**Product brief: six-axis industrial robot arm, 20 kg, 1,668 mm**

**Who needs it and why**
- Machine builders buy the arm and build it into their own cells, to load machines and to move parts between stations.
- Their customers run it for two shifts a day. They want an arm that snags on nothing and is repaired where it stands.

**Performance**
- Payload of 20 kg at the tool flange, gripper included.
- Reach of 1,668 mm from the waist axis to the wrist centre.
- At least 130°/s on the three main axes and 250°/s on the three wrist axes.
- Waist travel of at least 150° each way.
- Repeatability within ±0.1 mm.

**Size and mass**
- At most 300 kg.
- Base and turntable at most 500 mm wide, to stand between machines.

**What it must fit**
- Floor: four M16 anchors on a 340 × 300 mm rectangle.
- Tool: ISO 9409-1-50-4-M6.
- Our control cabinet, a separate product, has six 200 V servo amplifiers and a 24 V supply. Its cable ends in a heavy-duty industrial plug, size 16 B.

**Environment and upkeep**
- Indoor halls with oil mist and coolant splash; IP54.
- None of the arm's own wiring may hang outside. Users need places to fix their own hose pack.
- The arm holds its pose when power fails.
- After a crash at the end of a main axis's travel, it is put right without lifting it off its anchors.
- Routine upkeep must not lose the position reference.

**Volume and cost**
- 400 a year.
- Works cost of at most €9,000, without the cabinet.

**How we make things**
- We have turning, milling, gear cutting, sheet metal, welding, painting and assembly in house. Foundries, forges, moulders, heat treaters and electronics firms supply us.

---

**What 20 kg at 1.6 m asks**

I start with the arm stretched level. From shoulder to elbow I take 720 mm, and the forearm runs 775 mm along and 140 mm above the elbow axis, so the wrist centre is √(775² + 140²) = 788 mm from the elbow. With the shoulder 160 mm ahead of the waist, reach is 160 + 720 + 788 = 1,668 mm. The flange lies 100 mm further out, so the payload alone loads the shoulder with 20 × 9.81 × 1.61 = 316 N m. With the links' own weight I estimate 860 N m at the shoulder and 285 N m at the elbow.

A parallel-link arm would keep the elbow's motor and reducer down at the shoulder. At the elbow their 11.5 kg cost 11.5 × 9.81 × 0.72 = 81 N m at the shoulder. I accept that, because the second linkage would bring more bearings and limit the elbow's travel. The upper arm stands on one side of the turret, so it swings 85° back and 148° forward past it.

One arcminute of play at the shoulder is 0.47 mm at the flange. Ordinary gearboxes are therefore out. I buy cycloidal reducers for the three main axes and strain-wave units for the wrist.

**A way for the wires through every joint**

No wiring may hang outside, so each large joint needs an open centre. At the waist the cost aim decides: a catalogue 2 kW motor stands beside the axis and drives a hollow reducer through a 22-tooth pinion and an 83-tooth gear. In the base, beside the 250 mm reducer, a 130 mm motor would reach 125 + 130 = 255 mm from the axis. At the sides that is past the 250 mm half-width allowed, and at the back the cables come in. I put it upright in the turret. The ratio is 83/22 × 36.75 = 139, and 150°/s takes 3,466 rpm of the motor's 3,500. The reducer limits the axis to 980 N m, with 2,450 N m at peak.

At shoulder and elbow, the same offset drive would add a gear room, seals and play to each joint. I put hollow motors in line with hollow reducers there, joined by splines. These motors hold the arm up in closed housings, so I count 85% of their torque, and 80% efficiency:

- Shoulder: 14.3 × 0.85 × 119 × 0.8 = 1,157 N m, for 860 asked.
- Elbow: 4.2 × 0.85 × 141 × 0.8 = 403 N m, for 285 asked.

These motors and reducers are made to order, which is the price of clean joints.

The roll motor lies under the forearm's axis. A belt of 24 to 36 teeth and a 50:1 unit give 1.27 × 0.85 × 75 × 0.8 = 65 N m. With the wrist bent square, the payload asks 20 × 9.81 × 0.1 = 20 N m. The roll unit's own bearing carries the forearm; I estimate 394 N m of tilt with acceleration, for 580 allowed.

The two wrist motors lie crosswise in the fork, 222.5 and 152.5 mm behind the bend axis, and drive forward by belts. The bend reducer is good for 52 N m against the same 20. The twist reducer gives 22 N m, so a 20 kg load may sit 22/196 = 0.11 m off the flange's axis. Twist passes through mitre gears on the bend axis. Bending therefore turns the flange a little, and the controller has to correct it.

Through the joints the wires lie loose, so that each can twist by itself. The waist is the hardest: 170° over 0.365 m is 466°/m, for cables that bear 500. Steel sleeves line the shoulder, elbow and roll drives. The wrist's plugs are under 15 mm across and pass the 16.65 mm throat of the roll guide one after another.

**Iron near the floor, aluminium beyond the elbow**

Base, turret and upper arm are ductile iron. In the arm, the same walls in aluminium would bend 170/72 = 2.4 times as far. From the elbow outward mass costs shoulder torque, so those castings are aluminium A356.

At 400 a year, die-casting tools for housings of this size would weigh on every arm, and weldments would need long fitting and stress relief. All the housings are sand-cast. That asks for 1.1° of draft, 2.5 mm of stock on machined faces, and cores for the rooms inside. Walls are 8 mm in the turret and 7 mm in the elbow. One wrist cover fits both sides, so one pattern makes 800 a year. Motor plates and small brackets are laser-cut, and shafts and flanges are turned.

The upper arm hangs on six M14 bolts at 64 mm radius. At about 80 kN each, friction holds 6 × 80 × 0.12 × 0.064 = 3.7 kN m, for the shoulder's 3.0 kN m peak. The tilt body is aluminium, so its eight M5 screws bear on a steel disc: 8 × 12 kN × 0.1 × 0.023 m = 221 N m on a greasy face, twice the 107 N m peak.

**What a crash may break**

Where two cast lugs meet, a crash can end a casting's life. I make one side of each main stop a separate piece of steel. Waist and shoulder have 42CrMo4 pins with 48 mm shanks and necks of 27 and 22 mm. The neck should bear the drive's peak torque and bend before the socket yields; I estimate bending at 4,200 and 5,200 N m. The waist pin is drawn upward out of the turntable, the shoulder pin from the arm's inner face. The elbow's stop is an 8 mm steel bar in a slot, held by two screws. Whether it bends before the elbow's cast web or lug breaks is still to be worked out.

**Putting it together, and getting back in**

The waist reducer joins turret and base first. The waist motor goes in through the sloping opening at the back. The shoulder drive is built on the bench and slid in, followed by the arm, the elbow with its two drives, the forearm, and the wrist, which arrives already wired. The harness has three parts, with plug pairs in the turret and behind the elbow, so a shoulder or elbow motor can be drawn off over its wires. Its brake comes away with it and the arm would fall on the fitter, so whatever that joint carries must first hang from a hoist or rest on a prop. The manual must order this as the first step of both jobs. Each wrist motor is plugged in outside the fork. Every axis has a pair of reamed holes, and a two-pin gauge enters both only at zero or, on the twist axis, a full turn from it. With all axes at zero, a paint line is to be drawn from each belt-driven pulley onto the part behind it; the assembly order doesn't have this step yet.

**Against the brief**

- Payload: met by calculation for holding the load, with about a third to spare at the shoulder. At the wrist its centre may lie 52/196 − 0.1 = 0.165 m in front of the flange, and less when it lies off the flange's axis or is accelerated. The made-to-order drives still have to prove their ratings.
- Reach: met, 1,668 mm.
- Speed: met, with 150, 150 and 170°/s on the main axes, for 130 asked, and 300, 300 and 400°/s at the wrist, for 250. The waist motor has only 1% of speed left.
- Waist travel: met, 170° each way for 150° asked; the stop follows 1.3° later.
- Repeatability: to be tested. The waist gears have 0.2 mm of play, which is 0.2/83/36.75 × 1,768 = 0.12 mm at the flange. That takes more than half of the ±0.1 mm unless positions are approached from one side. The reducers' own lost motion comes on top; its limit has to be agreed with their makers.
- Mass: met by estimate. The links add up to 57 + 115 + 43 + 26 + 16 + 3 = 260 kg, for 300 allowed. The first arm will be weighed. One M10 eye doesn't carry it, so it is lifted by three.
- Width: met, 394 mm over the base's pads and 440 mm over the turntable, for 500 allowed.
- Anchors and tool face: met, with M16 holes on 340 × 300 mm and four M6 on a 50 mm circle. Cabinet plug: the size, 16 B, fits; the contact modules have yet to be matched with the cabinet's. With the arm pointing over a corner of the base, the shoulder's peak puts 3,000/4 × √(1/0.17² + 1/0.15²) = 6,700 N on one anchor; a crash that bends the shoulder's pin at 5,200 N m puts 11,600 N there.
- IP54: to be tested. Covers sit on gaskets or in liquid sealant, and a plugged M12 port lets the closed arm be leak-tested.
- Wiring inside: met. The hose pack has two posts, tapped bosses on the upper arm and a pad on the elbow.
- Holding the pose: every motor has a brake that closes without power; holding torque is to be tested.
- Repair after a crash: met in layout on all three main axes; the bending loads are to be tested. The three wrist axes have no stop pieces and rely on the controller.
- Position reference: met for a battery change, since two cells feed the encoders through diodes. A spare cell, put on a plug behind the elbow, keeps the outer four axes while the turret's plugs are apart. For a belt change it is met only once the paint lines are drawn and the controller can do its share. The gripper comes off first, and the forearm is pointed straight down with the wrist axes at zero, so that no weight turns the loose joint. The motor's brake holds one pulley and the paint line finds the tooth on the other, since one tooth out is 5 mm at the rim. The gauge finds the turn: a whole turn of the pulley is 360/50 = 7.2° of roll, 360/100 = 3.6° of bend or 360/80 = 4.5° of twist, and there it doesn't enter. The roll guide and belt have to come off over the wrist's parted plugs, which cuts the two wrist motors off from the cells. Their encoders then forget only the count of whole turns, while the closed brakes keep the motors where they stand. The controller must store both positions beforehand and afterwards take the nearest turn, and the gauge confirms it. After a new motor, which is a repair, the axis has to be zeroed with the gauge.
- Two-shift duty: cable life at the waist is to be tested, with 7% of twist in hand. The reducers' life isn't shown yet and has to be worked out from the customers' cycles.
- Cost: not costed, so the €9,000 stays open until quotes for all bought parts and our own hours are added up before release. Sand castings, the catalogue waist motor and the shared wrist cover serve it; the hollow drives work against it.

The heavy spots of turret, elbow housing, rear hood and motor covers may hold small voids, so I'll have the first castings cut open or X-rayed.

design.py (build123d, millimetres) builds the pieces and their assembly, and ends with product, the parts list, where each made piece names the folder of its shop programs. Its other words: bodies: what moves as one, the first standing still; joins: how the copies of a body hold; joints: a tree, each at 0 in the pose drawn; couples: gears, screws, belts and cables; order: each copy with the way it comes from, and how far; show: about six seconds of the product at work; stands: false if it is held, hung or bolted down; mounted: what a wall, door or bench holds; yearly: how many are made in a year; spec: the ratings, loads, sizes and flows of such a product; drives: what moves each axis; tools: tool points with their payload; unit: two parts of one bought reducer or screw; harnesses: wires and cables with their ends, holds and runs, cut to length. Part 1 of 5:

FILE: design.py
"""Six-axis industrial robot arm: 20 kg, 1668 mm reach."""

import math
from collections import namedtuple
from functools import cache

from build123d import *


# ---------------------------------------------------------------- axes
SHOULDER_X, SHOULDER_Z = 160, 527
ARM_L = 720  # shoulder to elbow
ELBOW_RISE = 140  # elbow axis to forearm axis
FOREARM_L = 775  # elbow to wrist centre
FLANGE_X = 100  # wrist centre to the tool face
ARM_LEAN, FOREARM_RISE = 40.8, 38.5

# Frames of the links. The upper arm has x along it and z outward; the others have x along the forearm and z up.
ARM = Pos(SHOULDER_X, 0, SHOULDER_Z) * Rot(90, 0, 0) * Rot(0, 0, 90 + ARM_LEAN)
ELBOW = Pos((ARM * Pos(ARM_L, 0, 0)).position) * Rot(0, -FOREARM_RISE, 0)
WRIST = ELBOW * Pos(FOREARM_L, 0, ELBOW_RISE)
ALONG_X = Location(Plane.YZ)  # lays a round piece's z along x
ROLL = ELBOW * Pos(0, 0, ELBOW_RISE) * ALONG_X
TWIST = WRIST * ALONG_X

STOCK = 2.5  # machining allowance on castings
DRAFT, CROWN = 1.1, 3.3  # degrees on what is drawn from the sand; the allowance where a drafted face crosses the parting
CAST_FILLET = 4
FIT = 0.04  # a spigot is this much under its bore
PRESS = 0.02  # a large bearing's inner ring sits this much tight, a small one less
SLIP = 0.01  # its outer ring slides in an H7 bore
FLOAT = 0.5  # axial room behind a ring that locates nothing
LEAD = 0.6  # lead-in chamfer
EDGE_BREAK = 0.3  # the edges of a casting's machined faces are broken by this much; not drawn
DOWEL_D, DOWEL_L, DOWEL_GRIP, DOWEL_FLOAT = 8, 20, 11, 1  # ISO 2338, pressed so deep into a cycloidal reducer
SQUEEZE = 0.8  # O-rings and gaskets are squeezed to this share
CORD, GASKET_T = 2, 1
SEAM = SQUEEZE * GASKET_T
PITCH = {3: 0.5, 4: 0.7, 5: 0.8, 6: 1, 8: 1.25, 10: 1.5, 12: 1.75, 14: 2, 16: 2}
CLEAR = {3: 3.4, 4: 4.5, 5: 5.5, 6: 6.6, 8: 9, 10: 11, 12: 13.5, 14: 15.5, 16: 18}
HEAD = {3: (5.5, 2.5), 4: (7, 3), 5: (8.5, 4), 6: (10, 5), 8: (13, 6), 10: (16, 8), 12: (18, 10), 14: (21, 12)}  # ISO 4762: head, key
WASHER = {4: (4.3, 9, 0.8), 6: (6.4, 12, 1.6), 8: (8.4, 16, 1.6)}  # ISO 7089
KEEPER_WASHER = (8.4, 24, 2)  # ISO 7093
LOCK_WASHER = (5.3, 10, 0.6)  # DIN 6798 A, pressed flat
LUG_T = 1  # an earth lead's ring
TAPER_PLUG = {8: (1, 8, 4), 14: (1.5, 10, 7)}  # DIN 906: pitch, length, key
UP = (Align.CENTER, Align.CENTER, Align.MIN)
DOWN = (Align.CENTER, Align.CENTER, Align.MAX)

# Machined features. "at" is the finished face, with its z out of the metal.
Flat = namedtuple("Flat", "name at x0 x1 y0 y1 stock r", defaults=(STOCK, 0))  # an open face or, with r, a pocket
Seat = namedtuple("Seat", "name at d depth rough fit", defaults=(0, False))  # a bore or spot face, opened from the diameter rough
Holes = namedtuple("Holes", "name at points d depth kind sink fine", defaults=("drill", None, 0))  # drill, blind, ream, tap, tap through, countersink; sink: a counterbore; fine: a fine pitch
Slot = namedtuple("Slot", "name at length width depth")  # round-ended, along x, in the floor of a seat
Back = namedtuple("Back", "name at inner outer stock")  # a ring faced on the back of a flange


def facing(way, level, a=0, b=0):
    """The plane at that level which looks along way. Its x and y are (y, z), (x, z) or (x, y), mirrored as the view needs; a and b shift its origin."""
    sign = 1 if way[0] == "+" else -1
    origin, x_dir, z_dir = {"X": ((level, a, b), (0, sign, 0), (sign, 0, 0)), "Y": ((a, level, b), (-sign, 0, 0), (0, sign, 0)), "Z": ((a, b, level), (1, 0, 0), (0, 0, sign))}[way[1]]
    return Plane(origin, x_dir, z_dir)


def polar(r, angle):
    return r * math.cos(math.radians(angle)), r * math.sin(math.radians(angle))


def ring(circle, count, start=0):
    return [polar(circle / 2, start + 360 * k / count) for k in range(count)]


def corners(a, b):
    return [(a, b), (-a, b), (-a, -b), (a, -b)]


def mirrored(half):
    """A whole outline from its upper half."""
    return [*half, *[(p[0], -p[1], *p[2:]) for p in half[::-1] if p[1]]]


def radial(angle, r, z, frame=Plane.XY):
    """The plane that looks outward from the frame's axis, at that angle, radius and height; its x runs along the axis."""
    return Plane(Location(frame) * Location(Plane((*polar(r, angle), z), (0, 0, 1), (*polar(1, angle), 0))))


def zero_hole(at, d=5, depth=6):
    """Each joint has a reamed hole on either side of its gap; a gauge with two pins enters both only at the axis's zero."""
    return Holes("zero hole", at, [(0, 0)], d, depth, "ream")


def dowel_slot(at, r, angle):
    """A reducer is centred by its spigot, so its dowel only clocks it, between the flanks of a radial slot."""
    return Slot("dowel slot", Plane(Location(at) * Rot(0, 0, angle) * Pos(r, 0)), DOWEL_D + 2 * DOWEL_FLOAT, DOWEL_D + FIT, DOWEL_L - DOWEL_GRIP + DOWEL_FLOAT)


def grease_port(at, size, depth=0):
    """A gallery with a thread for a DIN 906 taper plug at its mouth."""
    fine, length, _ = TAPER_PLUG[size]
    return [Holes("grease port", at, [(0, 0)], size, length + 3, "tap", fine=fine), *[Holes("grease gallery", at, [(0, 0)], size - fine, depth, "blind")] * (depth > 0)]


def belt_span(teeth, first, second):
    """Centre distance of two pulleys under a belt of so many teeth."""
    free = BELT_PITCH * (teeth - (first + second) / 2)
    return (free + math.sqrt(free**2 - 2 * (BELT_PITCH * (first - second) / math.pi) ** 2)) / 4


# ---------------------------------------------------------------- bought drive units
# AC servo motors. sockets: (distance behind the flange, the way the plugs come out, spacing, power plug, encoder plug)
Motor = namedtuple("Motor", "side corner flange stator brake encoder encoder_d pilot pilot_h circle screw shaft shaft_l bore key key_z sockets")
J1_MOTOR = Motor(130, 166, 13, 135, 45, 32, 84, 110, 6, 145, 8, 22, 55, 0, (6, 28), 34, (95, (0, 0, -1), -30, "Mega-Fit 2x3", "Micro-Fit 2x4"))
J2_MOTOR = Motor(130, 166, 13, 155, 45, 30, 84, 110, 6, 145, 8, 40, 30, 30, None, 0, (100, (0, 0, 1), 26, "Mega-Fit 2x3", "Micro-Fit 2x4"))
J3_MOTOR = Motor(100, 131, 11, 107, 38, 24, 76, 95, 5, 115, 8, 40, 30, 30, None, 0, (80, (0, 0, -1), 22, "Mini-Fit 2x3", "Micro-Fit 2x4"))
J4_MOTOR = Motor(60, 80, 7, 78, 30, 22, 56, 50, 3, 70, 5, 14, 30, 0, (5, 20), 17, (34, (0, 0, -1), 18, "Micro-Fit 2x3", "Micro-Fit 2x4"))
J5_MOTOR = J4_MOTOR._replace(sockets=(42, (0, 1, 0), 18, "Micro-Fit 2x3", "Micro-Fit 2x4"))
J6_MOTOR = J5_MOTOR._replace(stator=58, encoder=20)
SPLINE_TEETH, SPLINE_MODULE, SPLINE_ROOM = 30, 1.25, 0.25  # DIN 5480 40 x 1.25 x 30, on the hollow motor shafts
PLUG = {"Mega-Fit 2x3": (18.4, 13), "Mini-Fit 2x3": (13.8, 9.6), "Micro-Fit 2x3": (9.9, 6.9), "Micro-Fit 2x4": (12.9, 6.9)}
SOCKET_L, CLIP_PAD = 15, {130: 8, 100: 12}  # the pad sets the width of the harness's turn behind a hollow motor

# Single-stage cycloidal reducers on their motor flanges; z runs from the housing's shoulder toward the output.
# The hollow eccentric shaft drives the discs directly, so the ratio is their count of lobes. Each unit is sealed on the hardened outside of that shaft: its bore is dry.
Drive = namedtuple("Drive", "motor flange_d body_d output_d circle screw seat flange_z body_z face pilot_z floor bottom barrel_d bolt_r bolt turn")
J2_DRIVE = Drive(J2_MOTOR, 221, 176, 160, 204, 8, 10, 32, 45, 51, -20, -22, -40, 188, 64, 14, 49)
J3_DRIVE = Drive(J3_MOTOR, 159, 122, 110, 147, 6, 8, 26, 35, 41, -12, -13, -30, 134, 44, 10, 60)
CASE_BOLTS, ECCENTRIC_D, CAM_D, CAM_L = 16, 50, 56, 8
OUTPUT_ANGLES = [group + side for group in (0, 120, 240) for side in (-21, 21)]  # three pairs of bolts, from the drive's turn
OUTPUT_DOWEL_R = 44  # between the first pair
GREASE_ANGLES, COUPLER_ROOM = (60, 180), 17  # inlet and outlet in the output face, reached through the arm's hub
# A steel tube lines each hollow drive. It is pressed into an acetal guide at the back and runs in another at the front; the harness bends over their bell mouths.
SLEEVE_D, SLEEVE_WALL, SLEEVE_SHORT = 28, 1, 15  # it ends this far inside the output face
SLEEVE_GRIP, SLEEVE_PLAY, SLEEVE_END_PLAY = 0.08, 0.2, 1
HUB_GUIDE_D, HUB_GUIDE_T, HUB_GUIDE_NOSE = 64, 8, 10
MOTOR_GUIDE_D, MOTOR_GUIDE_T, MOTOR_GUIDE_SEAT, MOTOR_END_T = 38, 6, 3, 9
MOTOR_GUIDE_SCREWS = ring(62, 3, 60)
BELT_PITCH, BELT_W = 5, 9  # HTD 5M
PULLEY_TEETH, J4_PULLEY_TEETH = 24, 36
PULLEY_HUB, PULLEY_L = 8, 21
BELT_Z = (PULLEY_HUB + PULLEY_L) / 2
J4_BELT, J5_BELT, J6_BELT = 53, 113, 85  # teeth
MITRE_TEETH, MITRE_MODULE, MITRE_BACK, MITRE_BORE = 20, 1.5, 30, 10
MITRE_SHIM = (MITRE_BORE, 16, 0.5)  # DIN 988; picked from 0.1 to 1 to set contact and backlash
CLIP_T, CLIP_W, CLIP_REACH = 1.5, 12, 8
BIG_CLIP, SMALL_CLIP, WRIST_CLIP = 20, 15, 10
BRACKET_T, BRACKET_W, BRACKET_FOOT, BRACKET_LEG, BRACKET_TIE = 2, 12, 9, 30, 22
BRACKET_HEAD_W, BRACKET_HEAD_L = 17, 4  # keeps the tie on

# ---------------------------------------------------------------- base
FOOT_X, FOOT_Y, FOOT_H, FOOT_CORNER = 208, 193, 27, 21
DRUM_R, DRUM_H, BASE_WALL = 191, 181, 8  # the rim rises inside the table's skirt, which sheds splash past it
GUSSET_H = 141
GUSSET = [(48.5, -STOCK), (51.5, GUSSET_H, 3), (96, GUSSET_H, 4), (119, 50, 70), (162, FOOT_H), (162, -STOCK)]
GUSSET_T, RIB_ANGLE = 16, 28
BOX_X, BOX_Y, BOX_Z0, BOX_H = -322, 90, 5, 135
DECK_Z0, DECK_Z1, CARRIER_D = 52, 72, 175
HOOD_X, HOOD_L, HOOD_W, HOOD_H = -284, 76, 136, 74  # the battery hood
PLATE_T, PLATE_Z, BOTTOM_Z, BOTTOM_T = 5, 70, 10, 3
PLATE_WINDOW = (-70, 70, -46, 49, 8)
# The wiring room under the deck is dry: the bottom plate shuts it on a gasket, against a milled sill that runs all round.
ROOM_R, ROOM_X, ROOM_Y, ROOM_CORNER = DRUM_R - BASE_WALL, BOX_X + 16, BOX_Y - 7, 11
SILL_W, SILL_T = 18, 10  # thick enough to feed the screw bosses on it
BOTTOM_SCREWS = [*[polar(ROOM_R - SILL_W / 2, 25.5 * k) for k in range(-6, 7)], *mirrored([(x, ROOM_Y - SILL_W / 2) for x in (-228, ROOM_X + SILL_W / 2)]), (ROOM_X + SILL_W / 2, 0)]
# The robot is set down on two dowels, or pushed against stops with the milled pads of one side and of the front.
PAD_X, PAD_Y, PAD_H = 205, FOOT_Y + 4, 47
PAD_TOP, ZERO_PAD_X = facing("-Z", PAD_H + 1), 218
SOLE_DOWELS = [(145, 177), (-145, -177)]
PLATE_SCREWS = [*corners(78, 53), (85, 0), (-85, 0)]
HOOD_SCREWS = corners(27, 57)
BOARD_L, BOARD_W, BOARD_Y, STANDOFF_H = 54, 34, -30, 8
BOARD_SCREWS = corners(23, 13)
CELL_D, CELL_L, CELL_Y, CELL_GAP, CELL_BED = 18.5, 50, 25, 8.5, 5
CELL_PAD_T, CELL_PAD_FITTED, CELL_SPACER_D = 3, 2, 8
CELL_SPACER_L = CELL_D + 2 * CELL_PAD_FITTED
BASE_EARTH = facing("-Z", DECK_Z0, -76, 18)
BASE_CLIP = Plane((-135, 0, 44), (0, 1, 0), (0, 0, -1))
BASE_ROOF, BOX_END = facing("+Z", BOX_H, HOOD_X), facing("-X", BOX_X, 0, PLATE_Z)
CARRIER_BOLTS = Holes("carrier bolts", facing("-Z", DECK_Z0), [polar(70, group + side) for group in (0, 120, 240) for side in (-24, 0, 24)], CLEAR[12], DECK_Z1 - DECK_Z0 + 7)
J1_DOWEL = (70, 180)  # radius, angle
J1_STOP_R, J1_STOP_ANGLE, J1_LUG_W, J1_LUG_Z = 156, 110, 20, 98  # the lug stands opposite the stop pin
# Fresh grease goes in under the waist reducer, rises through it and the gear room, and comes out on the turret's table.
J1_INLET_XY, INLET_O_RING = (15, 77), 9
J1_INLET = facing("+Y", DRUM_R + 0.5, J1_INLET_XY[0], (DECK_Z0 + DECK_Z1) / 2)
DRAINS = [Holes("drain", radial(angle, DRUM_R + 1, DECK_Z1 + 1), [(0, 0)], 14, 22, "blind") for angle in (45, 135)]  # from the reducer's well out through the drum's wall
BASE_SIDE_HOLES = [*grease_port(J1_INLET, 14, DRUM_R - J1_INLET_XY[1] + 6), *DRAINS, zero_hole(facing("+X", ZERO_PAD_X, 0, 154))]
WAIST_SLEEVE_SCREWS = Holes("sleeve screws", facing("-Z", DECK_Z0), ring(78, 4, 45), 5, 10, "tap")
FOOT_TOOLING = [Holes("tooling holes", facing("-Z", -STOCK), corners(128, 160), *size) for size in ((20, STOCK + 7, "blind"), (CLEAR[6], STOCK + FOOT_H))]
BASE_CUTS = [
    *FOOT_TOOLING,
    Flat("sole", facing("-Z", 0), -FOOT_X - 5, FOOT_X + 5, -FOOT_Y - 5, FOOT_Y + 5),
    *[Flat("side locating pads", PAD_TOP, -86, 86, *sorted((side * PAD_Y, side * (PAD_Y + 22))), PAD_H + 1 + STOCK, 10.5) for side in (1, -1)],
    Flat("front locating pad", PAD_TOP, PAD_X, PAD_X + 22, -26, 26, PAD_H + 1 + STOCK, 10.5),
    Holes("mounting dowels", facing("-Z", 0), SOLE_DOWELS, 12, 15, "ream"),
    Seat("deck underside", facing("-Z", DECK_Z0 - STOCK), 176, STOCK, 54),
    Seat("sleeve O-ring seat", facing("-Z", DECK_Z0), 60 + 2 * SQUEEZE * CORD, 1.3 * CORD, 54, True),
    Seat("sleeve bore", facing("-Z", DECK_Z0 + 1.3 * CORD), 60 + 2 * FIT, DECK_Z1 - DECK_Z0 + 5, 54),
    Holes("earth screw", BASE_EARTH, [(0, 0)], 5, 9, "tap"),
    CARRIER_BOLTS,
    WAIST_SLEEVE_SCREWS,
    Flat("sill of the box", facing("-Z", BOTTOM_Z), ROOM_X - 2, -140, -ROOM_Y - 2, ROOM_Y + 2, BOTTOM_Z, ROOM_CORNER),
    Seat("sill of the drum", facing("-Z", 0), 2 * ROOM_R + 4, BOTTOM_Z, 2 * (ROOM_R - SILL_W - 2)),
    Holes("bottom plate screws", facing("-Z", BOTTOM_Z), BOTTOM_SCREWS, 5, 10, "tap"),
    Holes("clip screw", BASE_CLIP, [(BIG_CLIP / 2 + CLIP_REACH, 0)], 5, 9, "tap"),
    Seat("deck", facing("+Z", DECK_Z1 + 4 + STOCK), 196, STOCK, 54),
    Seat("carrier seat", facing("+Z", DECK_Z1 + 4), CARRIER_D + FIT, 4, 54, True),
    Seat("carrier O-ring seat", facing("+Z", DECK_Z1), 90, SQUEEZE * CORD, 54),
    dowel_slot(facing("+Z", DECK_Z1), *J1_DOWEL),
    Holes("grease inlet", facing("+Z", DECK_Z1), [J1_INLET_XY], CLEAR[6], 8, sink=(INLET_O_RING + 2 * CORD, SQUEEZE * CORD)),
    Holes("anchor holes", facing("+Z", FOOT_H), corners(170, 150), CLEAR[16], FOOT_H, sink=(36, 1.5)),  # four M16 anchors
    Flat("hood face", BASE_ROOF, -HOOD_L / 2 - 3, HOOD_L / 2 + 3, -HOOD_W / 2 - 3, HOOD_W / 2 + 3),
    Flat("cell bed", BASE_ROOF.offset(-CELL_BED), -21.5, 21.5, CELL_Y - CELL_L / 2 - 1, CELL_Y + CELL_L / 2 + 1, CELL_BED, 3.2),
    Holes("hood screws", BASE_ROOF, HOOD_SCREWS, 5, 16, "tap through"),
    Holes("cell clamp screw", BASE_ROOF.offset(-CELL_BED), [(0, CELL_Y)], 5, 12 - CELL_BED, "tap through"),
    Holes("board screws", BASE_ROOF, [(x, y + BOARD_Y) for x, y in BOARD_SCREWS], 3, 16, "tap through"),
    Holes("battery lead hole", BASE_ROOF, [(0, -8)], 10, 12),
    Flat("connector face", BOX_END, -BOX_Y - 6, BOX_Y + 6, -70, 70),
    Holes("connector plate screws", BOX_END, PLATE_SCREWS, 5, 10, "tap"),
]

# ---------------------------------------------------------------- waist drive
J1_CASE_D, J1_FLANGE_D, J1_FLANGE_Z0, J1_FLANGE_Z1 = 200, 250, 112, 140
GEAR_MODULE, GEAR_TEETH, PINION_TEETH, BACKLASH = 2, 83, 22, 0.1
GEAR_Z, GEAR_W, GEAR_BORE = 154, 15, 76
GEAR_SCREWS = ring(94, 6)
MOTOR_BEARING = 162  # where the waist motor stands, in degrees from the front
J1_MOTOR_XY, J1_MOTOR_Z = polar(GEAR_MODULE * (GEAR_TEETH + PINION_TEETH) / 2, MOTOR_BEARING), 236
PINION_Z, PINION_W, PINION_NECK, PINION_L, PINION_HUB = 152, 19, 35, 75, 50
NEEDLE_Z, PINION_SEAL_Z = 187, 215
WEEP_R, WEEP_DEPTH = 49, 12.5  # what gets past the pinion's seal drains here, short of the motor
PINION_RECESS, END_WASHER_T, END_O_RING, GROOVE_W = 29, 7, 25, 2.65  # the end washer plugs the recess under the keyway, with an O-ring and a sealing screw
J1_CASE_BOLTS = ring(233, 16, MOTOR_BEARING)[1:]  # the pinion takes the place of one

# ---------------------------------------------------------------- turret
TABLE_R, TABLE_Z0, TABLE_UNDER, TABLE_Z1 = 220, 172, 186, 195
TURRET_X, TURRET_Y, TURRET_WALL, CHEEK_Y = 183, 117, 8, -130
TURRET_SIDE = [(TURRET_X, 190), (TURRET_X, 560), (75, 600), (-20, 530, 30), (-52, 488, 60), (-100, 450, 60), (-127, 418, 60), (-155, 357), (-TURRET_X, 320, 30), (-TURRET_X, 190)]
CHEEK = [(165, 211, 5), (165, 408, 10), (150, 487), (-50, 487, 8), (-98, 449, 60), (-125, 418, 60), (-153, 357), (-153, 211)]
PANEL = [(-60, 217, 4), (-60, 357, 4), (-143, 357, 6), (-199, 333, 14), (-216, 291, 40), (-216, 242, 5), (-201, 235, 4), (-188, 217, 4)]
STOP_BLOCK = [(-30, 370), (-30, 299, 60), (-24, 239, 6), (-5, 219, 5), (67, 219, 5), (67, 370)]
STOP_SEAT = Plane((30, -166, 304), (0.933, 0, -0.361), (0.29, -0.59, 0.75))
STUB_PAD = [(-36, -40, 4), (44, -40, 4), (23, 52, 4), (-58, 52, 4)]
LEDGE_X, LEDGE_Z0, LEDGE_Z1, LEDGE_RIB_PITCH = 213, 277, 296, 75
SHOULDER_R, SHOULDER_NECK_R, J2_SEAT_Y, J2_COVER_Y = 123, 116, -86, 119
HOUSING = [(82, 129, 30), (119, 80, 20), (119, -88, 60), (92, -142, 30), (48, -156, 30)]  # front half of the motor enclosure, about the shoulder axis
HOUSING_OUTLINE = [*HOUSING, *[(-x, z, r) for x, z, r in HOUSING[::-1]]]
J2_COVER_SCREWS = [(s * x, z) for s in (1, -1) for x, z in ((68, 116), (107, 42), (107, -50), (72, -133))]  # those at the sides stand in scallops of the cover's edge
J2_AXIS = facing("-Y", 0, SHOULDER_X, SHOULDER_Z)
J2_MOUTH = facing("-Y", CHEEK_Y, SHOULDER_X, SHOULDER_Z)
J2_SEAT = facing("-Y", J2_SEAT_Y, SHOULDER_X, SHOULDER_Z)
J2_BACK = facing("+Y", J2_COVER_Y, SHOULDER_X, SHOULDER_Z)
SLOPE_ANGLE, SLOPE_L, SLOPE_W = 60, 344, 178  # the sloping face of the rear hood
SLOPE = Plane(Pos(-98, 28, 383) * Rot(0, -SLOPE_ANGLE, 0))
SLOPE_SCREWS = [(x, y) for y in (-81, 81) for x in (-150, -50, 50, 150)]
J1_SEAT = facing("+Z", J1_MOTOR_Z, *J1_MOTOR_XY)
EYE = facing("+Z", 504, -107, -92)
TOP_PLUGS = [facing("+Z", SHOULDER_Z + 136, SHOULDER_X, y) for y in (-9, 100)]
# The end stops of waist and shoulder are tough steel pins, each with a thick shank in a greased slip fit, a keeper screw, and a thread to draw it by.
# The thin neck bears the drive's peak torque; in a crash at speed it bends and takes the energy, at 4200 and 5200 N m, short of what the reducer and the socket bear.
# The urethane sleeve on the tip only softens a touch at jog speed, and is changed with the pin.
SOCKET_D, STOP_PLAY, STOP_ROOT_D, STOP_ROOT_L, STOP_TIP_D, STOP_TIP_L = 48, 0.15, 34, 6, 20, 22
J1_BUFFER, J2_BUFFER = ((STOP_TIP_D - 1, d, STOP_TIP_L - 1) for d in (28, 42))
J1_STOP_XY, J1_STOP_GRIP, J1_NECK_D, J1_STOP_L, J1_BOSS_R = polar(J1_STOP_R, J1_STOP_ANGLE), 49, 27, 108, 43  # it drops in from above, through a boss on the table's far side
J1_STOP, J1_BOSS_Z = facing("-Z", TABLE_UNDER, *J1_STOP_XY), TABLE_UNDER + J1_STOP_GRIP
J1_KEEPER = facing("+Y", J1_STOP_XY[1] + J1_BOSS_R - 1.5, J1_STOP_XY[0], TABLE_UNDER + J1_STOP_GRIP / 2)
J2_STOP_GRIP, J2_NECK_D, J2_STOP_L = 38, 22, 68  # it lands on the near rib of the turret's front, and on a rib on its back
J1_OUTLET = Plane(Location(radial(83, 146, 210)) * Rot(0, 35, 0))  # between two case bolts
TEST_PORT = facing("-Y", -161, 83, 240)  # for the leak test of the closed arm, with X1 mated
TURRET_SIDE_HOLES = [*grease_port(J1_OUTLET, 14, 72), Holes("test port", TEST_PORT, [(0, 0)], 12, 10, "tap through"),
                     zero_hole(facing("+X", TABLE_R, 0, 189)), zero_hole(facing("+X", SHOULDER_X + SHOULDER_R, -123, SHOULDER_Z))]
TURRET_CLIP = Plane((BIG_CLIP / 2 + CLIP_T, 0, 435), (0, -1, 0), (-1, 0, 0))
STUB_D, STUB_L, STUB_HEX, STUB_HEX_L, STUB_THREAD = 52, 58, 56, 40, 22  # the two stubs lie clear of the arm's sweep and take the clamps of a hose pack
TOOLING_HOLES = Holes("tooling holes", facing("+Z", TABLE_Z1), [polar(201, a) for a in (55, 125, 195)], CLEAR[6], 10)
TURRET_CUTS = [
    TOOLING_HOLES,
    Seat("reducer face", facing("-Z", J1_FLANGE_Z1 - STOCK), 296, STOCK, 176),
    Seat("reducer pilot", facing("-Z", J1_FLANGE_Z1), J1_CASE_D + FIT, 10, 182, True),
    Seat("sleeve seal seat", facing("-Z", 176), 80, 8, 64, True),
    Holes("case bolts", facing("-Z", J1_FLANGE_Z1), [(x, -y) for x, y in J1_CASE_BOLTS], 10, 20, "tap"),
    Seat("stop pin socket", J1_STOP, SOCKET_D, J1_STOP_GRIP + 0.5, SOCKET_D - 2 * STOCK),
    Flat("stop pin seat", facing("+Y", TURRET_Y + 1, J1_STOP_XY[0], J1_BOSS_Z), -J1_BOSS_R - 12, J1_BOSS_R + 12, 0, 22, 73, 10.5),
    Holes("keeper screw", J1_KEEPER.offset(1.5), [(0, 0)], CLEAR[8], J1_BOSS_R - SOCKET_D / 2 + 1, sink=(18, 1.5)),
    Flat("shoulder face", J2_MOUTH, -125, 125, -125, 125, r=125),
    Seat("reducer room", J2_MOUTH, J2_DRIVE.flange_d + 3, J2_SEAT_Y - CHEEK_Y, J2_DRIVE.flange_d - 2),
    Seat("drive shoulder", J2_SEAT.offset(STOCK), J2_DRIVE.flange_d + 3, STOCK, J2_DRIVE.barrel_d - 5),
    Seat("drive bore", J2_SEAT, J2_DRIVE.barrel_d + 3 * FIT, 27, J2_DRIVE.barrel_d - 5, True),
    Holes("shoulder case bolts", J2_SEAT, ring(J2_DRIVE.circle, CASE_BOLTS), 8, 16, "tap"),
    Flat("cover face", J2_BACK, -122, 122, -160, 135),
    Holes("cover screws", J2_BACK, J2_COVER_SCREWS, 6, 13, "tap through"),
    Flat("motor seat", J1_SEAT, -64, 64, -64, 64, r=6.5),
    Seat("motor pilot", J1_SEAT, J1_MOTOR.pilot + FIT, 7, 47, True),
    Seat("pinion seal seat", J1_SEAT.offset(-7), 72, J1_MOTOR_Z - 7 - PINION_SEAL_Z, 47, True),
    Flat("weep channel", J1_SEAT.offset(-WEEP_DEPTH), -6, 6, -WEEP_R - 5, -28, WEEP_DEPTH, 5.5),
    Holes("weep hole", J1_SEAT.offset(-WEEP_DEPTH), [(0, -WEEP_R)], 5, 6),
    Seat("needle bearing seat", facing("+Z", PINION_SEAL_Z, *J1_MOTOR_XY), 58, PINION_SEAL_Z - NEEDLE_Z, 47, True),
    Seat("pinion room", facing("+Z", NEEDLE_Z, *J1_MOTOR_XY), 53, 8, 47),
    Holes("motor screws", J1_SEAT, ring(J1_MOTOR.circle, 4, 45), 8, 16, "tap through"),
    Seat("eye seat", EYE.offset(STOCK), 42, STOCK),
    Holes("eye thread", EYE, [(0, 0)], 10, 20, "tap"),
    *[Seat("plug seat", at.offset(1.5), 24, 1.5) for at in TOP_PLUGS],
    *[Holes("plug thread", at, [(0, 0)], 10, 16, "tap through") for at in TOP_PLUGS],
    Flat("hood face", SLOPE, -SLOPE_L / 2 - 25, SLOPE_L / 2 + 25, -SLOPE_W / 2 - 2, SLOPE_W / 2 + 14, r=10),
    Holes("hood screws", SLOPE, SLOPE_SCREWS, 6, 10, "tap"),
    Seat("stub seat", STOP_SEAT.offset(1.5), 67, 1.5),
    Holes("stub thread", STOP_SEAT, [(0, 0)], 16, STUB_THREAD + 3, "tap"),
    Holes("clip screw", TURRET_CLIP, [(BIG_CLIP / 2 + CLIP_REACH, 0)], 5, 12, "tap through"),
]

# ---------------------------------------------------------------- upper arm
# Sections: x, then half width and height of the inner face, the crease and the outer face.
ARM_ROWS = [
    (0, 104, 134, 103, 176, 99, 181), (20, 101.5, 134, 100, 178, 95, 183.5), (45, 98, 134, 95, 181, 89, 188), (105, 87, 134, 77, 191, 67, 204), (190, 81, 134, 60, 191, 44, 210),
    (290, 79, 134, 57, 185, 42, 203), (400, 76, 125, 57, 177, 42, 194), (500, 73, 110, 59, 170, 43, 186), (580, 72, 101, 62, 163, 45, 177),
    (645, 74, 99, 70, 149, 63, 156), (685, 76, 99, 74, 144.5, 70, 149), (720, 78, 99, 77, 143, 74, 147)]
ARM_ROOM = [(86, 30, 141, 28, 166, 24, 170), (150, 72, 141, 63, 165, 56, 170), (204, 72, 141, 63, 165, 56, 170), (216, 71, 141, 53, 187, 40, 202),
            (290, 69, 141, 51, 181, 39, 196), (400, 66, 132, 51, 173, 39, 187), (500, 64, 117, 53, 166, 40, 179), (570, 64, 109, 55, 160, 41, 171),
            (622, 60, 106, 56, 127, 50, 131), (655, 28, 106, 26, 127, 22, 131)]
LOWER_HUB = dict(flange=119, z0=133, z1=161, rim=106, top=182, cap=95, floor=164, channel=147, clip=67)
UPPER_HUB = dict(flange=99, z0=98, z1=120, rim=79, top=148, cap=70, floor=134, channel=111, clip=50)
ARM_PAD_Y = LOWER_HUB["flange"] + 0.7
ARM_BOSSES = [(275, 79, 145), (420, 75, 134)]  # on the front edge, for the clamps of the user's hose pack
HUB_BORE, CHANNEL_W, WINDOW_H = 58, 28, 19  # the harness's way from a hub into the arm
J2_STOP, J2_KEEPER = facing("-Z", 132, *polar(200, -9)), (-32, 0)
CORE_HOLES, CORE_PLUG_D, CORE_PLUG_H = [facing("-Z", 131, 260), facing("-Z", 102, 520, -30)], 50, 8  # the core's prints, shut by DIN 443 plugs
# The elbow's end stop is a steel bar in a slot on the arm's inner face; its free end meets a web or a lug on the elbow.
# It bears the drive's peak torque
BAR_T, BAR_W, BAR_Y, BAR_ROOT, BAR_END, BAR_PLAY, BAR_WALL = 8, 34, 37, 170, 270, 0.4, 13.5
BAR_TIP, BAR_REACH = (101, 88), 121  # from the elbow axis: where the bar's two edges end, and how far the elbow meets them
BAR_SCREWS = [(BAR_ROOT + 35, BAR_Y), (BAR_END - 15, BAR_Y)]
J3_STOP = Plane((ARM_L, 0, UPPER_HUB["z0"]), (-1, 0, 0), (0, 0, -1))
ELBOW_DOWN, ELBOW_UP, OVERRUN = 75, 120, 3  # the elbow's range from square, and how much further the bar meets
CAP_T, CAP_H, CAP_SCREW_R = 4, 14, 60
CAP_RECESS = [(35, 14, 6), (69, 45, 6), (86, 0, 75)]
LOWER_FACE = Plane.XY
UPPER_FACE = Plane(Pos(ARM_L, 0, 0) * Rot(0, 0, 180))


def hub_clip(at, hub):
    return Plane(Location(at) * Pos(hub["clip"], 0, hub["channel"]) * Rot(0, 0, -90))


def hub_cuts(at, hub, drive, face):
    """What is machined on a hub of the upper arm; face is where the reducer's output bears."""
    inside = Plane(at.offset(hub["z0"]).origin, at.x_dir, -at.z_dir)
    floor, bolts = at.offset(hub["floor"]), [polar(drive.bolt_r, drive.turn + a) for a in OUTPUT_ANGLES]
    return [
        Seat("hub face", inside.offset(STOCK), 2 * hub["flange"] + 2, STOCK, 54),
        Seat("output seat", inside, drive.output_d + FIT, face - hub["z0"], 54, True),
        dowel_slot(inside.offset(hub["z0"] - face), OUTPUT_DOWEL_R, -drive.turn),
        Seat("cap seat", floor.offset(18), 2 * hub["cap"] + 1, 18, 54),
        Holes("output bolts", floor, bolts, CLEAR[drive.bolt], hub["floor"] - face, sink=(HEAD[drive.bolt][0] + 2, drive.bolt + 0.5)),
        Holes("cap screws", floor, ring(2 * CAP_SCREW_R, 3, drive.turn), 4, 10, "tap"),
        Holes("grease access", floor, [polar(drive.bolt_r, drive.turn + a) for a in GREASE_ANGLES], COUPLER_ROOM, hub["floor"] - face),
        Holes("clip screw", hub_clip(at, hub), [(SMALL_CLIP / 2 + CLIP_REACH, 0)], 5, hub["channel"] - face, "tap through"),
    ]


J3_SEAT_Y = -60
ARM_EARTH = facing("+Z", LOWER_HUB["floor"], 55, -29)
J3_ZERO = -60  # where the elbow's zero holes stand, from the arm's centre line
LOWER_CUTS = [*hub_cuts(LOWER_FACE, LOWER_HUB, J2_DRIVE, J2_DRIVE.face - J2_SEAT_Y), Holes("earth screw", ARM_EARTH, [(0, 0)], 5, 9, "tap"), zero_hole(facing("-Y", -ARM_PAD_Y, 0, 144)),
              Flat("stop pin boss", J2_STOP, -49, 33, -33, 33, r=28), Seat("stop pin socket", J2_STOP, SOCKET_D, J2_STOP_GRIP, SOCKET_D - 2 * STOCK),
              Seat("socket floor", J2_STOP.offset(STOCK - J2_STOP_GRIP), SOCKET_D - 2 * STOCK, STOCK), Holes("keeper screw", J2_STOP, [J2_KEEPER], 8, 16, "tap")]
UPPER_CUTS = [*hub_cuts(UPPER_FACE, UPPER_HUB, J3_DRIVE, J3_DRIVE.face - J3_SEAT_Y), zero_hole(radial(J3_ZERO, UPPER_HUB["flange"], 107, UPPER_FACE)),
              *[Holes("clamp threads", facing("-Y", -w - 9, x, z), [(-9, 0), (9, 0)], 6, 9, "tap") for x, w, z in ARM_BOSSES],
              Flat("stop bar slot", J3_STOP, BAR_ROOT - 7, BAR_END + 7, BAR_Y - (BAR_W + BAR_PLAY) / 2, BAR_Y + (BAR_W + BAR_PLAY) / 2, BAR_T - 1, 5.5),
              Holes("stop bar screws", J3_STOP, BAR_SCREWS, 6, 10, "tap"),
              *[Seat("core plug seat", at, CORE_PLUG_D, CORE_PLUG_H + 1, CORE_PLUG_D - 2 * STOCK) for at in CORE_HOLES]]

# ---------------------------------------------------------------- elbow
# Sections: x, half width, bottom, top, and the radii of the top, near lower and far lower corners.
ELBOW_BACK, ELBOW_FRONT, ELBOW_WALL = -88, 168, 7
ELBOW_ROWS = [(ELBOW_BACK - STOCK, 85, 4, 215, 76, 50, 42), (0, 88, -12, 221, 80, 55, 42), (95, 88, -6, 223, 82, 66, 42), (ELBOW_FRONT, 85, 36, 224, 83, 80, 42)]
REAR_COVER_ROWS = [(-STOCK, 85, 4, 215, 76, 50, 42), (36, 83, 8, 208, 72, 48, 42), (66, 79, 13, 197, 68, 44, 40), (77, 69, 23, 185, 60, 36, 32)]
REAR_COVER_SCREWS = [(76, 114), (-76, 114), (0, 205), (0, 15)]
ELBOW_BOSS_R, ELBOW_FACE_Y, BARREL_R, BARREL_Y = 100, -95, 83, 96
BARREL_BULGE = (58, 42)  # room for the harness beside the motor: offset, radius
BARREL_SCREWS = [polar(74, a) for a in (20, 160, 235, 305)]
BARREL_BOSS_D, BARREL_BOSS_L = 13, (22, 22, 140, 140)  # the lower two run on to the drive's ring, which feeds them
J3_COVER_H, J3_COVER_DOME = 68, 102
COLLAR_R, COLLAR_PAD_R, COLLAR_X, J4_SEAT_X = 82, 87, 207, 160
J3_MOUTH, J3_SEAT, J3_BACK = facing("-Y", ELBOW_FACE_Y), facing("-Y", J3_SEAT_Y), facing("+Y", BARREL_Y)
ELBOW_STUB = facing("-Y", -117, 88, ELBOW_RISE)
ELBOW_REAR = facing("-X", ELBOW_BACK)
J4_SPAN = belt_span(J4_BELT, J4_PULLEY_TEETH, PULLEY_TEETH)
J4_MOTOR_FACE = facing("-X", ELBOW_BACK, 0, ELBOW_RISE - J4_SPAN)
J4_PLATE_SCREWS = [(42, 16), (42, -16), (-20, -42), (20, -42)]
ELBOW_BRACKET = Plane((ELBOW_BACK, 52, 137), (0, 0, -1), (-1, 0, 0))
CLIP_POST, CLIP_POST_L = Plane((ELBOW_BACK, -57, 100), (0, -1, 0), (-1, 0, 0)), 50
ROLL_REAR = facing("-X", ELBOW_BACK, 0, ELBOW_RISE)
GUIDE_POSTS, GUIDE_POST_L = [polar(37, a) for a in (0, 90, 180)], 30
LIP_R, LIP_X0, LIP_X1 = 92, 163, 175
FRONT_RECESS = [(80, -54, 2), (36, -99, 2), (72, -92, 25)]  # in the far lower corner, beside the lip
VALVE_PAD = facing("+Y", BARREL_Y, 60, 133)  # for the user's valves and hose clamp
ELBOW_SIDE_HOLES = [zero_hole(radial(J3_ZERO - 90, ELBOW_BOSS_R, -9, J3_MOUTH)), zero_hole(facing("-Y", -COLLAR_PAD_R, 196, ELBOW_RISE))]
MOTOR_PLATE_T = 5
# Strain wave units
Wave = namedtuple("Wave", "flange_d z0 z1 circle count screw body_d back front output_d face output_circle output_count output_screw shaft_d")
J4_WAVE = Wave(147, 0, 11, 132, 12, 5, 115, -32.5, 21, 97, 25, 72, 12, 5, 44)
J5_WAVE = Wave(95, -8, 0, 84, 12, 3, 74, -12, 13, 62, 24, 46, 8, 5, 18)
J6_WAVE = Wave(80, 0, 7, 71, 8, 3, 60, -24, 15, 42, 22, 23, 8, 4, 14)
J5_DOWEL, J6_DOWEL = (0, 23), (0, 16.5)
J4_INPUT_X, J4_SHAFT_D, J4_SHAFT_END = J4_SEAT_X - 39.5, 30, ELBOW_BACK - 29
J4_INPUT_SCREWS = ring(45, 6)
ELBOW_CUTS = [
    Seat("elbow face", J3_MOUTH.offset(STOCK), 2 * ELBOW_BOSS_R + 4, STOCK, J3_DRIVE.flange_d - 4),
    Seat("reducer room", J3_MOUTH, J3_DRIVE.flange_d + 3, J3_SEAT_Y - ELBOW_FACE_Y, J3_DRIVE.flange_d - 2),
    Seat("drive shoulder", J3_SEAT.offset(STOCK), J3_DRIVE.flange_d + 3, STOCK, J3_DRIVE.barrel_d - 5),
    Seat("drive bore", J3_SEAT, J3_DRIVE.barrel_d + 3 * FIT, 25, J3_DRIVE.barrel_d - 5, True),
    Holes("case bolts", J3_SEAT, ring(J3_DRIVE.circle, CASE_BOLTS), 6, 16, "tap"),
    Seat("stub seat", ELBOW_STUB.offset(STOCK), 74, STOCK),
    Holes("stub thread", ELBOW_STUB, [(0, 0)], 16, STUB_THREAD + 3, "tap"),
    Flat("zero line", facing("-Y", 0.6 - COLLAR_PAD_R, 0, ELBOW_RISE), LIP_X1 + 7, COLLAR_X + 4, -1.5, 1.5, 0.6, 1.4),
    Flat("motor cover face", J3_BACK, -86, 86, -86, 104),
    Holes("motor cover screws", J3_BACK, BARREL_SCREWS, 5, 12, "tap"),
    Flat("valve pad", VALVE_PAD, -32, 32, -22, 22),
    Holes("valve pad threads", VALVE_PAD, corners(20, 10), 6, 8, "tap"),
    Flat("rear face", ELBOW_REAR, -87, 87, 2, 218, ELBOW_BOSS_R + ELBOW_BACK, 44),
    Seat("shaft bearing seat", ROLL_REAR, 42 + SLIP, 7 + FLOAT, 36, True),
    Holes("guide screws", ROLL_REAR, GUIDE_POSTS, 4, 11, "tap"),
    Holes("rear cover screws", ELBOW_REAR, REAR_COVER_SCREWS, 5, 12, "tap"),
    Holes("motor plate screws", J4_MOTOR_FACE, J4_PLATE_SCREWS, 4, 11.5, "tap"),
    Holes("bracket screw", ELBOW_BRACKET, [(0, 0)], 5, 9, "tap"),
    Holes("clip screw", CLIP_POST, [(0, 0)], 5, 9, "tap"),
    Seat("collar face", facing("+X", COLLAR_X + STOCK, 0, ELBOW_RISE), 2 * COLLAR_R + 16, STOCK, 140),
    Seat("seal seat", facing("+X", COLLAR_X, 0, ELBOW_RISE), 150, COLLAR_X - J4_SEAT_X, 145, True),
    Seat("reducer shoulder", facing("+X", J4_SEAT_X + STOCK, 0, ELBOW_RISE), 149, STOCK, J4_WAVE.body_d - 5),
    Seat("reducer bore", facing("+X", J4_SEAT_X, 0, ELBOW_RISE), J4_WAVE.body_d + FIT, 21, J4_WAVE.body_d - 5, True),
    Holes("reducer screws", facing("+X", J4_SEAT_X, 0, ELBOW_RISE), ring(J4_WAVE.circle, J4_WAVE.count), 5, 15, "tap"),
]

# ---------------------------------------------------------------- forearm tube; z from the elbow axis along the forearm
ROOT_Z, ROOT_R, ROOT_SEAT, NECK_R, TUBE_END, TUBE_FLANGE_R, TUBE_FLANGE_T = 209, 79, 234, 43, 448, 55, 11
TUBE_SEAT = TUBE_END - TUBE_FLANGE_T
OCTAGON = mirrored([(TUBE_FLANGE_R + 0.5, 0), *[(*xy, 6) for xy in ring(2 * TUBE_FLANGE_R / math.cos(math.pi / 8), 8, 22.5)[:4]], (-TUBE_FLANGE_R - 0.5, 0)])  # the tube's end flange and the fork's neck, drafted
FOREARM_SKIN = [(0, ROOT_Z - 5), (ROOT_R, ROOT_Z - 5), (ROOT_R, ROOT_SEAT - 4, 3), (73, ROOT_SEAT), (67, 274, 60), (NECK_R + 1, 320, 70), (NECK_R, TUBE_SEAT), (0, TUBE_SEAT)]
FOREARM_BORE, ROOT_PILOT, TUBE_PILOT = 73, 84, 80
ROOT_BOLTS, TUBE_BOLTS = ring(112, 6, 30), ring(100, 8, 22.5)
ROOT_DOWEL, TUBE_DOWEL = (56, 0), (50, 0)
OUTPUT_RING_D = 130
ROLL_SLEEVE_D, ROLL_GUIDE_T, ROLL_GUIDE_SEAT, RING_GUIDE_D = 19.05, 6, 8, 36  # 3/4 inch tube
RING_GUIDE_NOSE_D, RING_SHOULDER_Z = 30, ROOT_Z - 2  # the front guide is captive between the sleeve's end and a shoulder in the output ring
ROLL_SLEEVE_Z, ROLL_SLEEVE_END = ELBOW_BACK - GUIDE_POST_L - ROLL_GUIDE_SEAT, ROOT_Z - 5
ROLL_SLEEVE_L = ROLL_SLEEVE_END - ROLL_SLEEVE_Z
ROOT_SPOT_FACES = [Flat("bolt seat", radial(30 + 60 * k, 47, ROOT_SEAT - WASHER[8][2]), 0, 14, -12.5, 12.5, ROOT_R - 47, 4.2) for k in range(len(ROOT_BOLTS))]
ROOT_PAD_R, ROLL_POINTER_SCREWS = COLLAR_PAD_R + 3, [(0, 7.5), (0, -7.5)]
ROOT_PAD = radial(180, ROOT_PAD_R, 220)  # carries a pointer, which stands over the line on the elbow's collar at zero
FOREARM_SIDE_HOLES = [zero_hole(ROOT_PAD), Holes("pointer screws", ROOT_PAD, ROLL_POINTER_SCREWS, 3, 8, "tap")]
FOREARM_CUTS = [
    Flat("root face", facing("-Z", ROOT_Z), -88, 88, -82, 82),
    Seat("root pilot", facing("-Z", ROOT_Z), ROOT_PILOT, 5, FOREARM_BORE, True),
    Holes("root bolts", facing("-Z", ROOT_Z), ROOT_BOLTS, CLEAR[8], ROOT_SEAT - ROOT_Z),
    Holes("root dowel", facing("-Z", ROOT_Z), [ROOT_DOWEL], 5, 7, "ream"),
    Flat("end face", facing("+Z", TUBE_END), -60, 60, -60, 60),
    Seat("fork pilot", facing("+Z", TUBE_END), TUBE_PILOT, 5, FOREARM_BORE, True),
    Holes("fork bolts", facing("+Z", TUBE_END), TUBE_BOLTS, CLEAR[6], TUBE_FLANGE_T),
    Holes("fork dowel", facing("+Z", TUBE_END), [TUBE_DOWEL], 5, 7, "ream"),
    Back("bolt seats", facing("-Z", TUBE_SEAT), 2 * NECK_R + 1, 124, STOCK),
    *ROOT_SPOT_FACES,
]

# ---------------------------------------------------------------- wrist; x from the wrist centre
FORK_BACK, FORK_H, FORK_Y, SLOT_Y, CHEEK_SEAT = TUBE_END - FOREARM_L, 56, 62, 45, 54
FORK_SIDE = mirrored([(-298, 30, 8), (-280, FORK_H, 10), (24, FORK_H, 30), (FORK_H, 22, 30)])
SLOT = mirrored([(-76, 0, 25), (-126, 70), (70, 70)])
FORK_ROOM = mirrored([(-289, 26, 6), (-272, 47, 6), (-120, 47, 4), (-88, 0, 15)])
COVER_H, COVER_LIP, COVER_WALL = 36, 5, 4
CHEVRON_X, CHEVRON_RAMP, COVER_DROP = -205, 22, 7
COVER_RIM = mirrored([(-298, 30, 8), (-280, FORK_H, 10), (-190, FORK_H - 0.5, 30), (24, FORK_H, 30), (FORK_H, 22, 30)])
COVER_CROWN = mirrored([(-294, 16, 3), (-277, 42, 3), (-190, 35, 3), (-13, 36, 3), (12, 3, 3)])
COVER_SCREWS = [(x, s * z) for s in (1, -1) for x, z in ((-282, 44), (-183, 51), (-83, 51), (21, 48))]
COVER_NOTCHES = {14: [(x, z) for x, z in COVER_SCREWS if x < 0], 11: [(x, z) for x, z in COVER_SCREWS if x > 0]}  # by width
J5_SPAN, J6_SPAN = (belt_span(teeth, PULLEY_TEETH, PULLEY_TEETH) for teeth in (J5_BELT, J6_BELT))
WRIST_MOTOR_Y, FORK_BORE = 52, 60
J5_MOTOR_FACE = Plane((-J5_SPAN, -WRIST_MOTOR_Y, 0), (0, 0, 1), (0, -1, 0))
J6_MOTOR_FACE = Plane((-J6_SPAN, WRIST_MOTOR_Y, 0), (0, 0, -1), (0, 1, 0))
WRIST_PLATE_SCREWS = corners(40.5, 22)
FORK_BRACKET = Plane((FORK_BACK - 4, 18, 0), (0, -1, 0), (-1, 0, 0))
TIE_EYES, TIE_EYE_R, TIE_EYE_T = [Plane((-285, s * 54, 0), (1, 0, 0), (0, s, 0)) for s in (-1, 1)], 7, 8  # for the ties of the motor leads' loops
TRUNNION_SCREWS = ring(J5_WAVE.circle, J5_WAVE.count)

FORK_CUTS = [
    *[cut for way, s, motor in (("-Y", -1, J5_MOTOR_FACE), ("+Y", 1, J6_MOTOR_FACE)) for cut in (
        Flat("cover face", facing(way, s * FORK_Y, -121), -180, 180, -58, 58),
        Seat("flange recess", facing(way, s * FORK_Y), J5_WAVE.flange_d + 1, FORK_Y - CHEEK_SEAT, J5_WAVE.body_d - 5),
        Seat("cheek bore", facing(way, s * CHEEK_SEAT), J5_WAVE.body_d, CHEEK_SEAT - SLOT_Y + 1, J5_WAVE.body_d - 5, True),
        Holes("flange screws", facing(way, s * CHEEK_SEAT), TRUNNION_SCREWS, 3, CHEEK_SEAT - SLOT_Y + 0.5, "tap through"),
        Holes("cover screws", facing(way, s * FORK_Y), [(-s * x, z) for x, z in COVER_SCREWS], 4, 9, "tap"),
        Flat("motor plate seat", motor, -47, 47, -35, 35, FORK_Y - WRIST_MOTOR_Y, 5.5),
        Holes("motor plate screws", motor, WRIST_PLATE_SCREWS, 4, 11.5, "tap"))],
    *[Holes("tie eye", eye, [(0, 0)], 5, TIE_EYE_T) for eye in TIE_EYES],
    Flat("spigot end", facing("-X", FORK_BACK - 4), -60, 60, -60, 60),
    Seat("tube face", facing("-X", FORK_BACK - 4), 124, 4, -(TUBE_PILOT - 3 * FIT), True),  # a negative rough diameter is a spigot that stays
    Holes("tube bolts", facing("-X", FORK_BACK), TUBE_BOLTS, 6, 19, "tap"),
    Holes("tube dowel", facing("-X", FORK_BACK), [(-TUBE_DOWEL[0], 0)], 5, 6, "ream"),
    Holes("bracket screw", FORK_BRACKET, [(0, 0)], 5, 9, "tap"),
]
TILT_R, TILT_Y, TILT_FLOOR, NOSE_R, J6_SEAT_X, SUPPORT_Y = 42, 40, -24, 43, 62, 33
CLAMP_D, CLAMP_T = 58, 3  # a steel disc under the output screws
NOSE_PAD, TWIST_POINTER_SCREWS = facing("+Z", NOSE_R + 1, 55), [(0, 4), (0, -4)]
POINTER_T, POINTER_W, POINTER_BACK, POINTER_L, POINTER_LEG, POINTER_TIP = 2, 16, 5, 32, 16, 7
FORK_ZERO = zero_hole(facing("+Z", FORK_H, 0, SLOT_Y + 6), 4, 5)
J6_ZERO, TILT_PAD_Z = 22.5, 46
GEAR_PORTS = [facing("+Z", TILT_PAD_Z, 13, 5), facing("-X", -TILT_R, 5)]  # the mitre gears' grease goes in over their mesh and out behind
TILT_SIDE_HOLES = [*grease_port(GEAR_PORTS[0], 8, 21), *grease_port(GEAR_PORTS[1].offset(0.5), 8), zero_hole(facing("+Z", TILT_PAD_Z), 4, 5), zero_hole(radial(J6_ZERO, NOSE_R, 56, Plane.YZ), 4, 5),
                   Holes("pointer screws", NOSE_PAD, TWIST_POINTER_SCREWS, 3, 7, "tap")]
TILT_CUTS = [
    Flat("reducer side", facing("-Y", -TILT_Y), -44, 44, -44, 44, r=44),
    Seat("output recess", facing("-Y", -TILT_Y), J5_WAVE.output_d + 1, TILT_Y - CHEEK_SEAT + J5_WAVE.face),
    Holes("output screws", facing("-Y", J5_WAVE.face - CHEEK_SEAT), ring(J5_WAVE.output_circle, J5_WAVE.output_count, 22.5), CLEAR[J5_WAVE.output_screw], 7),
    Holes("output dowel", facing("-Y", J5_WAVE.face - CHEEK_SEAT), [J5_DOWEL], 5, 7, "ream"),
    Flat("bearing side", facing("+Y", TILT_Y), -44, 44, -44, 44, r=44),
    Seat("support bearing seat", facing("+Y", TILT_Y), 65 + SLIP, TILT_Y - SUPPORT_Y + FLOAT, 55, True),
    Seat("gear room", facing("+Y", SUPPORT_Y), 60, SUPPORT_Y - TILT_FLOOR, 55),
    Seat("gear room floor", facing("+Y", TILT_FLOOR + STOCK), 60, STOCK),
    Holes("pilot bore", facing("+Y", TILT_FLOOR), [(0, 0)], J5_WAVE.shaft_d, 9, "ream"),
    Flat("nose face", facing("+X", J6_SEAT_X), -46, 46, -46, 46),
    Seat("reducer bore", facing("+X", J6_SEAT_X), J6_WAVE.body_d, 25, 35, True),
    Holes("reducer screws", facing("+X", J6_SEAT_X), ring(J6_WAVE.circle, J6_WAVE.count), 3, 8, "tap"),
]
TOOL_D, TOOL_CIRCLE, TOOL_PILOT, TOOL_T = 63, 50, 31.5, 9  # ISO 9409-1-50-4-M6


# ---------------------------------------------------------------- features
def outline(points, at=Plane.XY):
    """A closed sketch through the points; a third number rounds that corner."""
    ends, edges = [], []
    for before, here, after in zip(points[-1:] + points[:-1], points, points[1:] + points[:1]):
        corner, r = Vector(here[:2]), here[2] if len(here) > 2 else 0
        a, b = (Vector(before[:2]) - corner).normalized(), (Vector(after[:2]) - corner).normalized()
        half = math.radians(a.get_angle(b)) / 2
        ends.append((corner + a * (r / math.tan(half)), corner + b * (r / math.tan(half))))
        if r:
            edges.append(Edge.make_three_point_arc(ends[-1][0], corner + (a + b).normalized() * (r / math.sin(half) - r), ends[-1][1]))
    edges += [Edge.make_line(start, end) for (_, start), (end, _) in zip(ends, ends[1:] + ends[:1])]
    with BuildSketch(at) as sketch:
        make_face(edges)
    return sketch.sketch


def slab(points, at, z0, z1, edge=0):
    """An outline extruded from z0 to z1 above the plane, with the edges at z1 rounded."""
    with BuildPart() as part:
        extrude(outline(points, at.offset(z0)), amount=z1 - z0, dir=at.z_dir)
        if edge:
            fillet(part.faces().sort_by(Axis(at.origin, at.z_dir * (z1 - z0)))[-1].edges(), edge)
    return part.part


def wall(points, y0, y1, edge=0):
    """An outline in x and z, extruded from y0 to y1."""
    return slab(points, Plane.XZ, -y0, -y1, edge)


def drafted(points, at, z0, z1, edge=0):
    """A slab whose sides lean inward from z0 to z1."""
    with BuildPart() as part:
        extrude(outline(points), amount=abs(z1 - z0), dir=(0, 0, 1))
        draft(part.faces() - part.faces().filter_by(Plane.XY), Plane.XY, DRAFT)
        if edge:
            fillet(part.faces().sort_by(Axis.Z)[-1].edges(), edge)
        if z1 < z0:
            mirror(about=Plane.XY, mode=Mode.REPLACE)
    return Location(at.offset(z0)) * part.part


def parted(points, at, depth, edge=0):
    """An outline on a parting plane, drafted both ways."""
    with BuildPart() as part:
        add([drafted(points, at, 0, side * depth, edge) for side in (1, -1)])
    return part.part


def lean(depth):
    return depth * math.tan(math.radians(DRAFT))


def block(x0, x1, y0, y1, z0, z1, edge=0):
    with BuildPart() as part:
        with Locations(((x0 + x1) / 2, (y0 + y1) / 2, (z0 + z1) / 2)):
            Box(abs(x1 - x0), abs(y1 - y0), abs(z1 - z0))
        if edge:
            fillet(part.edges(), edge)
    return part.part


def turned(profile, at=Plane.XY):
    """A profile of (radius, z) revolved about the plane's normal."""
    with BuildPart() as part:
        revolve(outline(profile, Plane(at.origin, at.x_dir, -at.y_dir)), axis=Axis(at.origin, at.z_dir))
    return part.part


def rod(d, z0, z1, at=Plane.XY, xy=(0, 0)):
    with BuildPart() as part:
        with Locations(Location(at) * Pos(*xy, min(z0, z1))):
            Cylinder(d / 2, abs(z1 - z0), align=UP)
    return part.part


def lofted(sections, ruled=False):
    with BuildPart() as part:
        loft(sections, ruled=ruled)
    return part.part
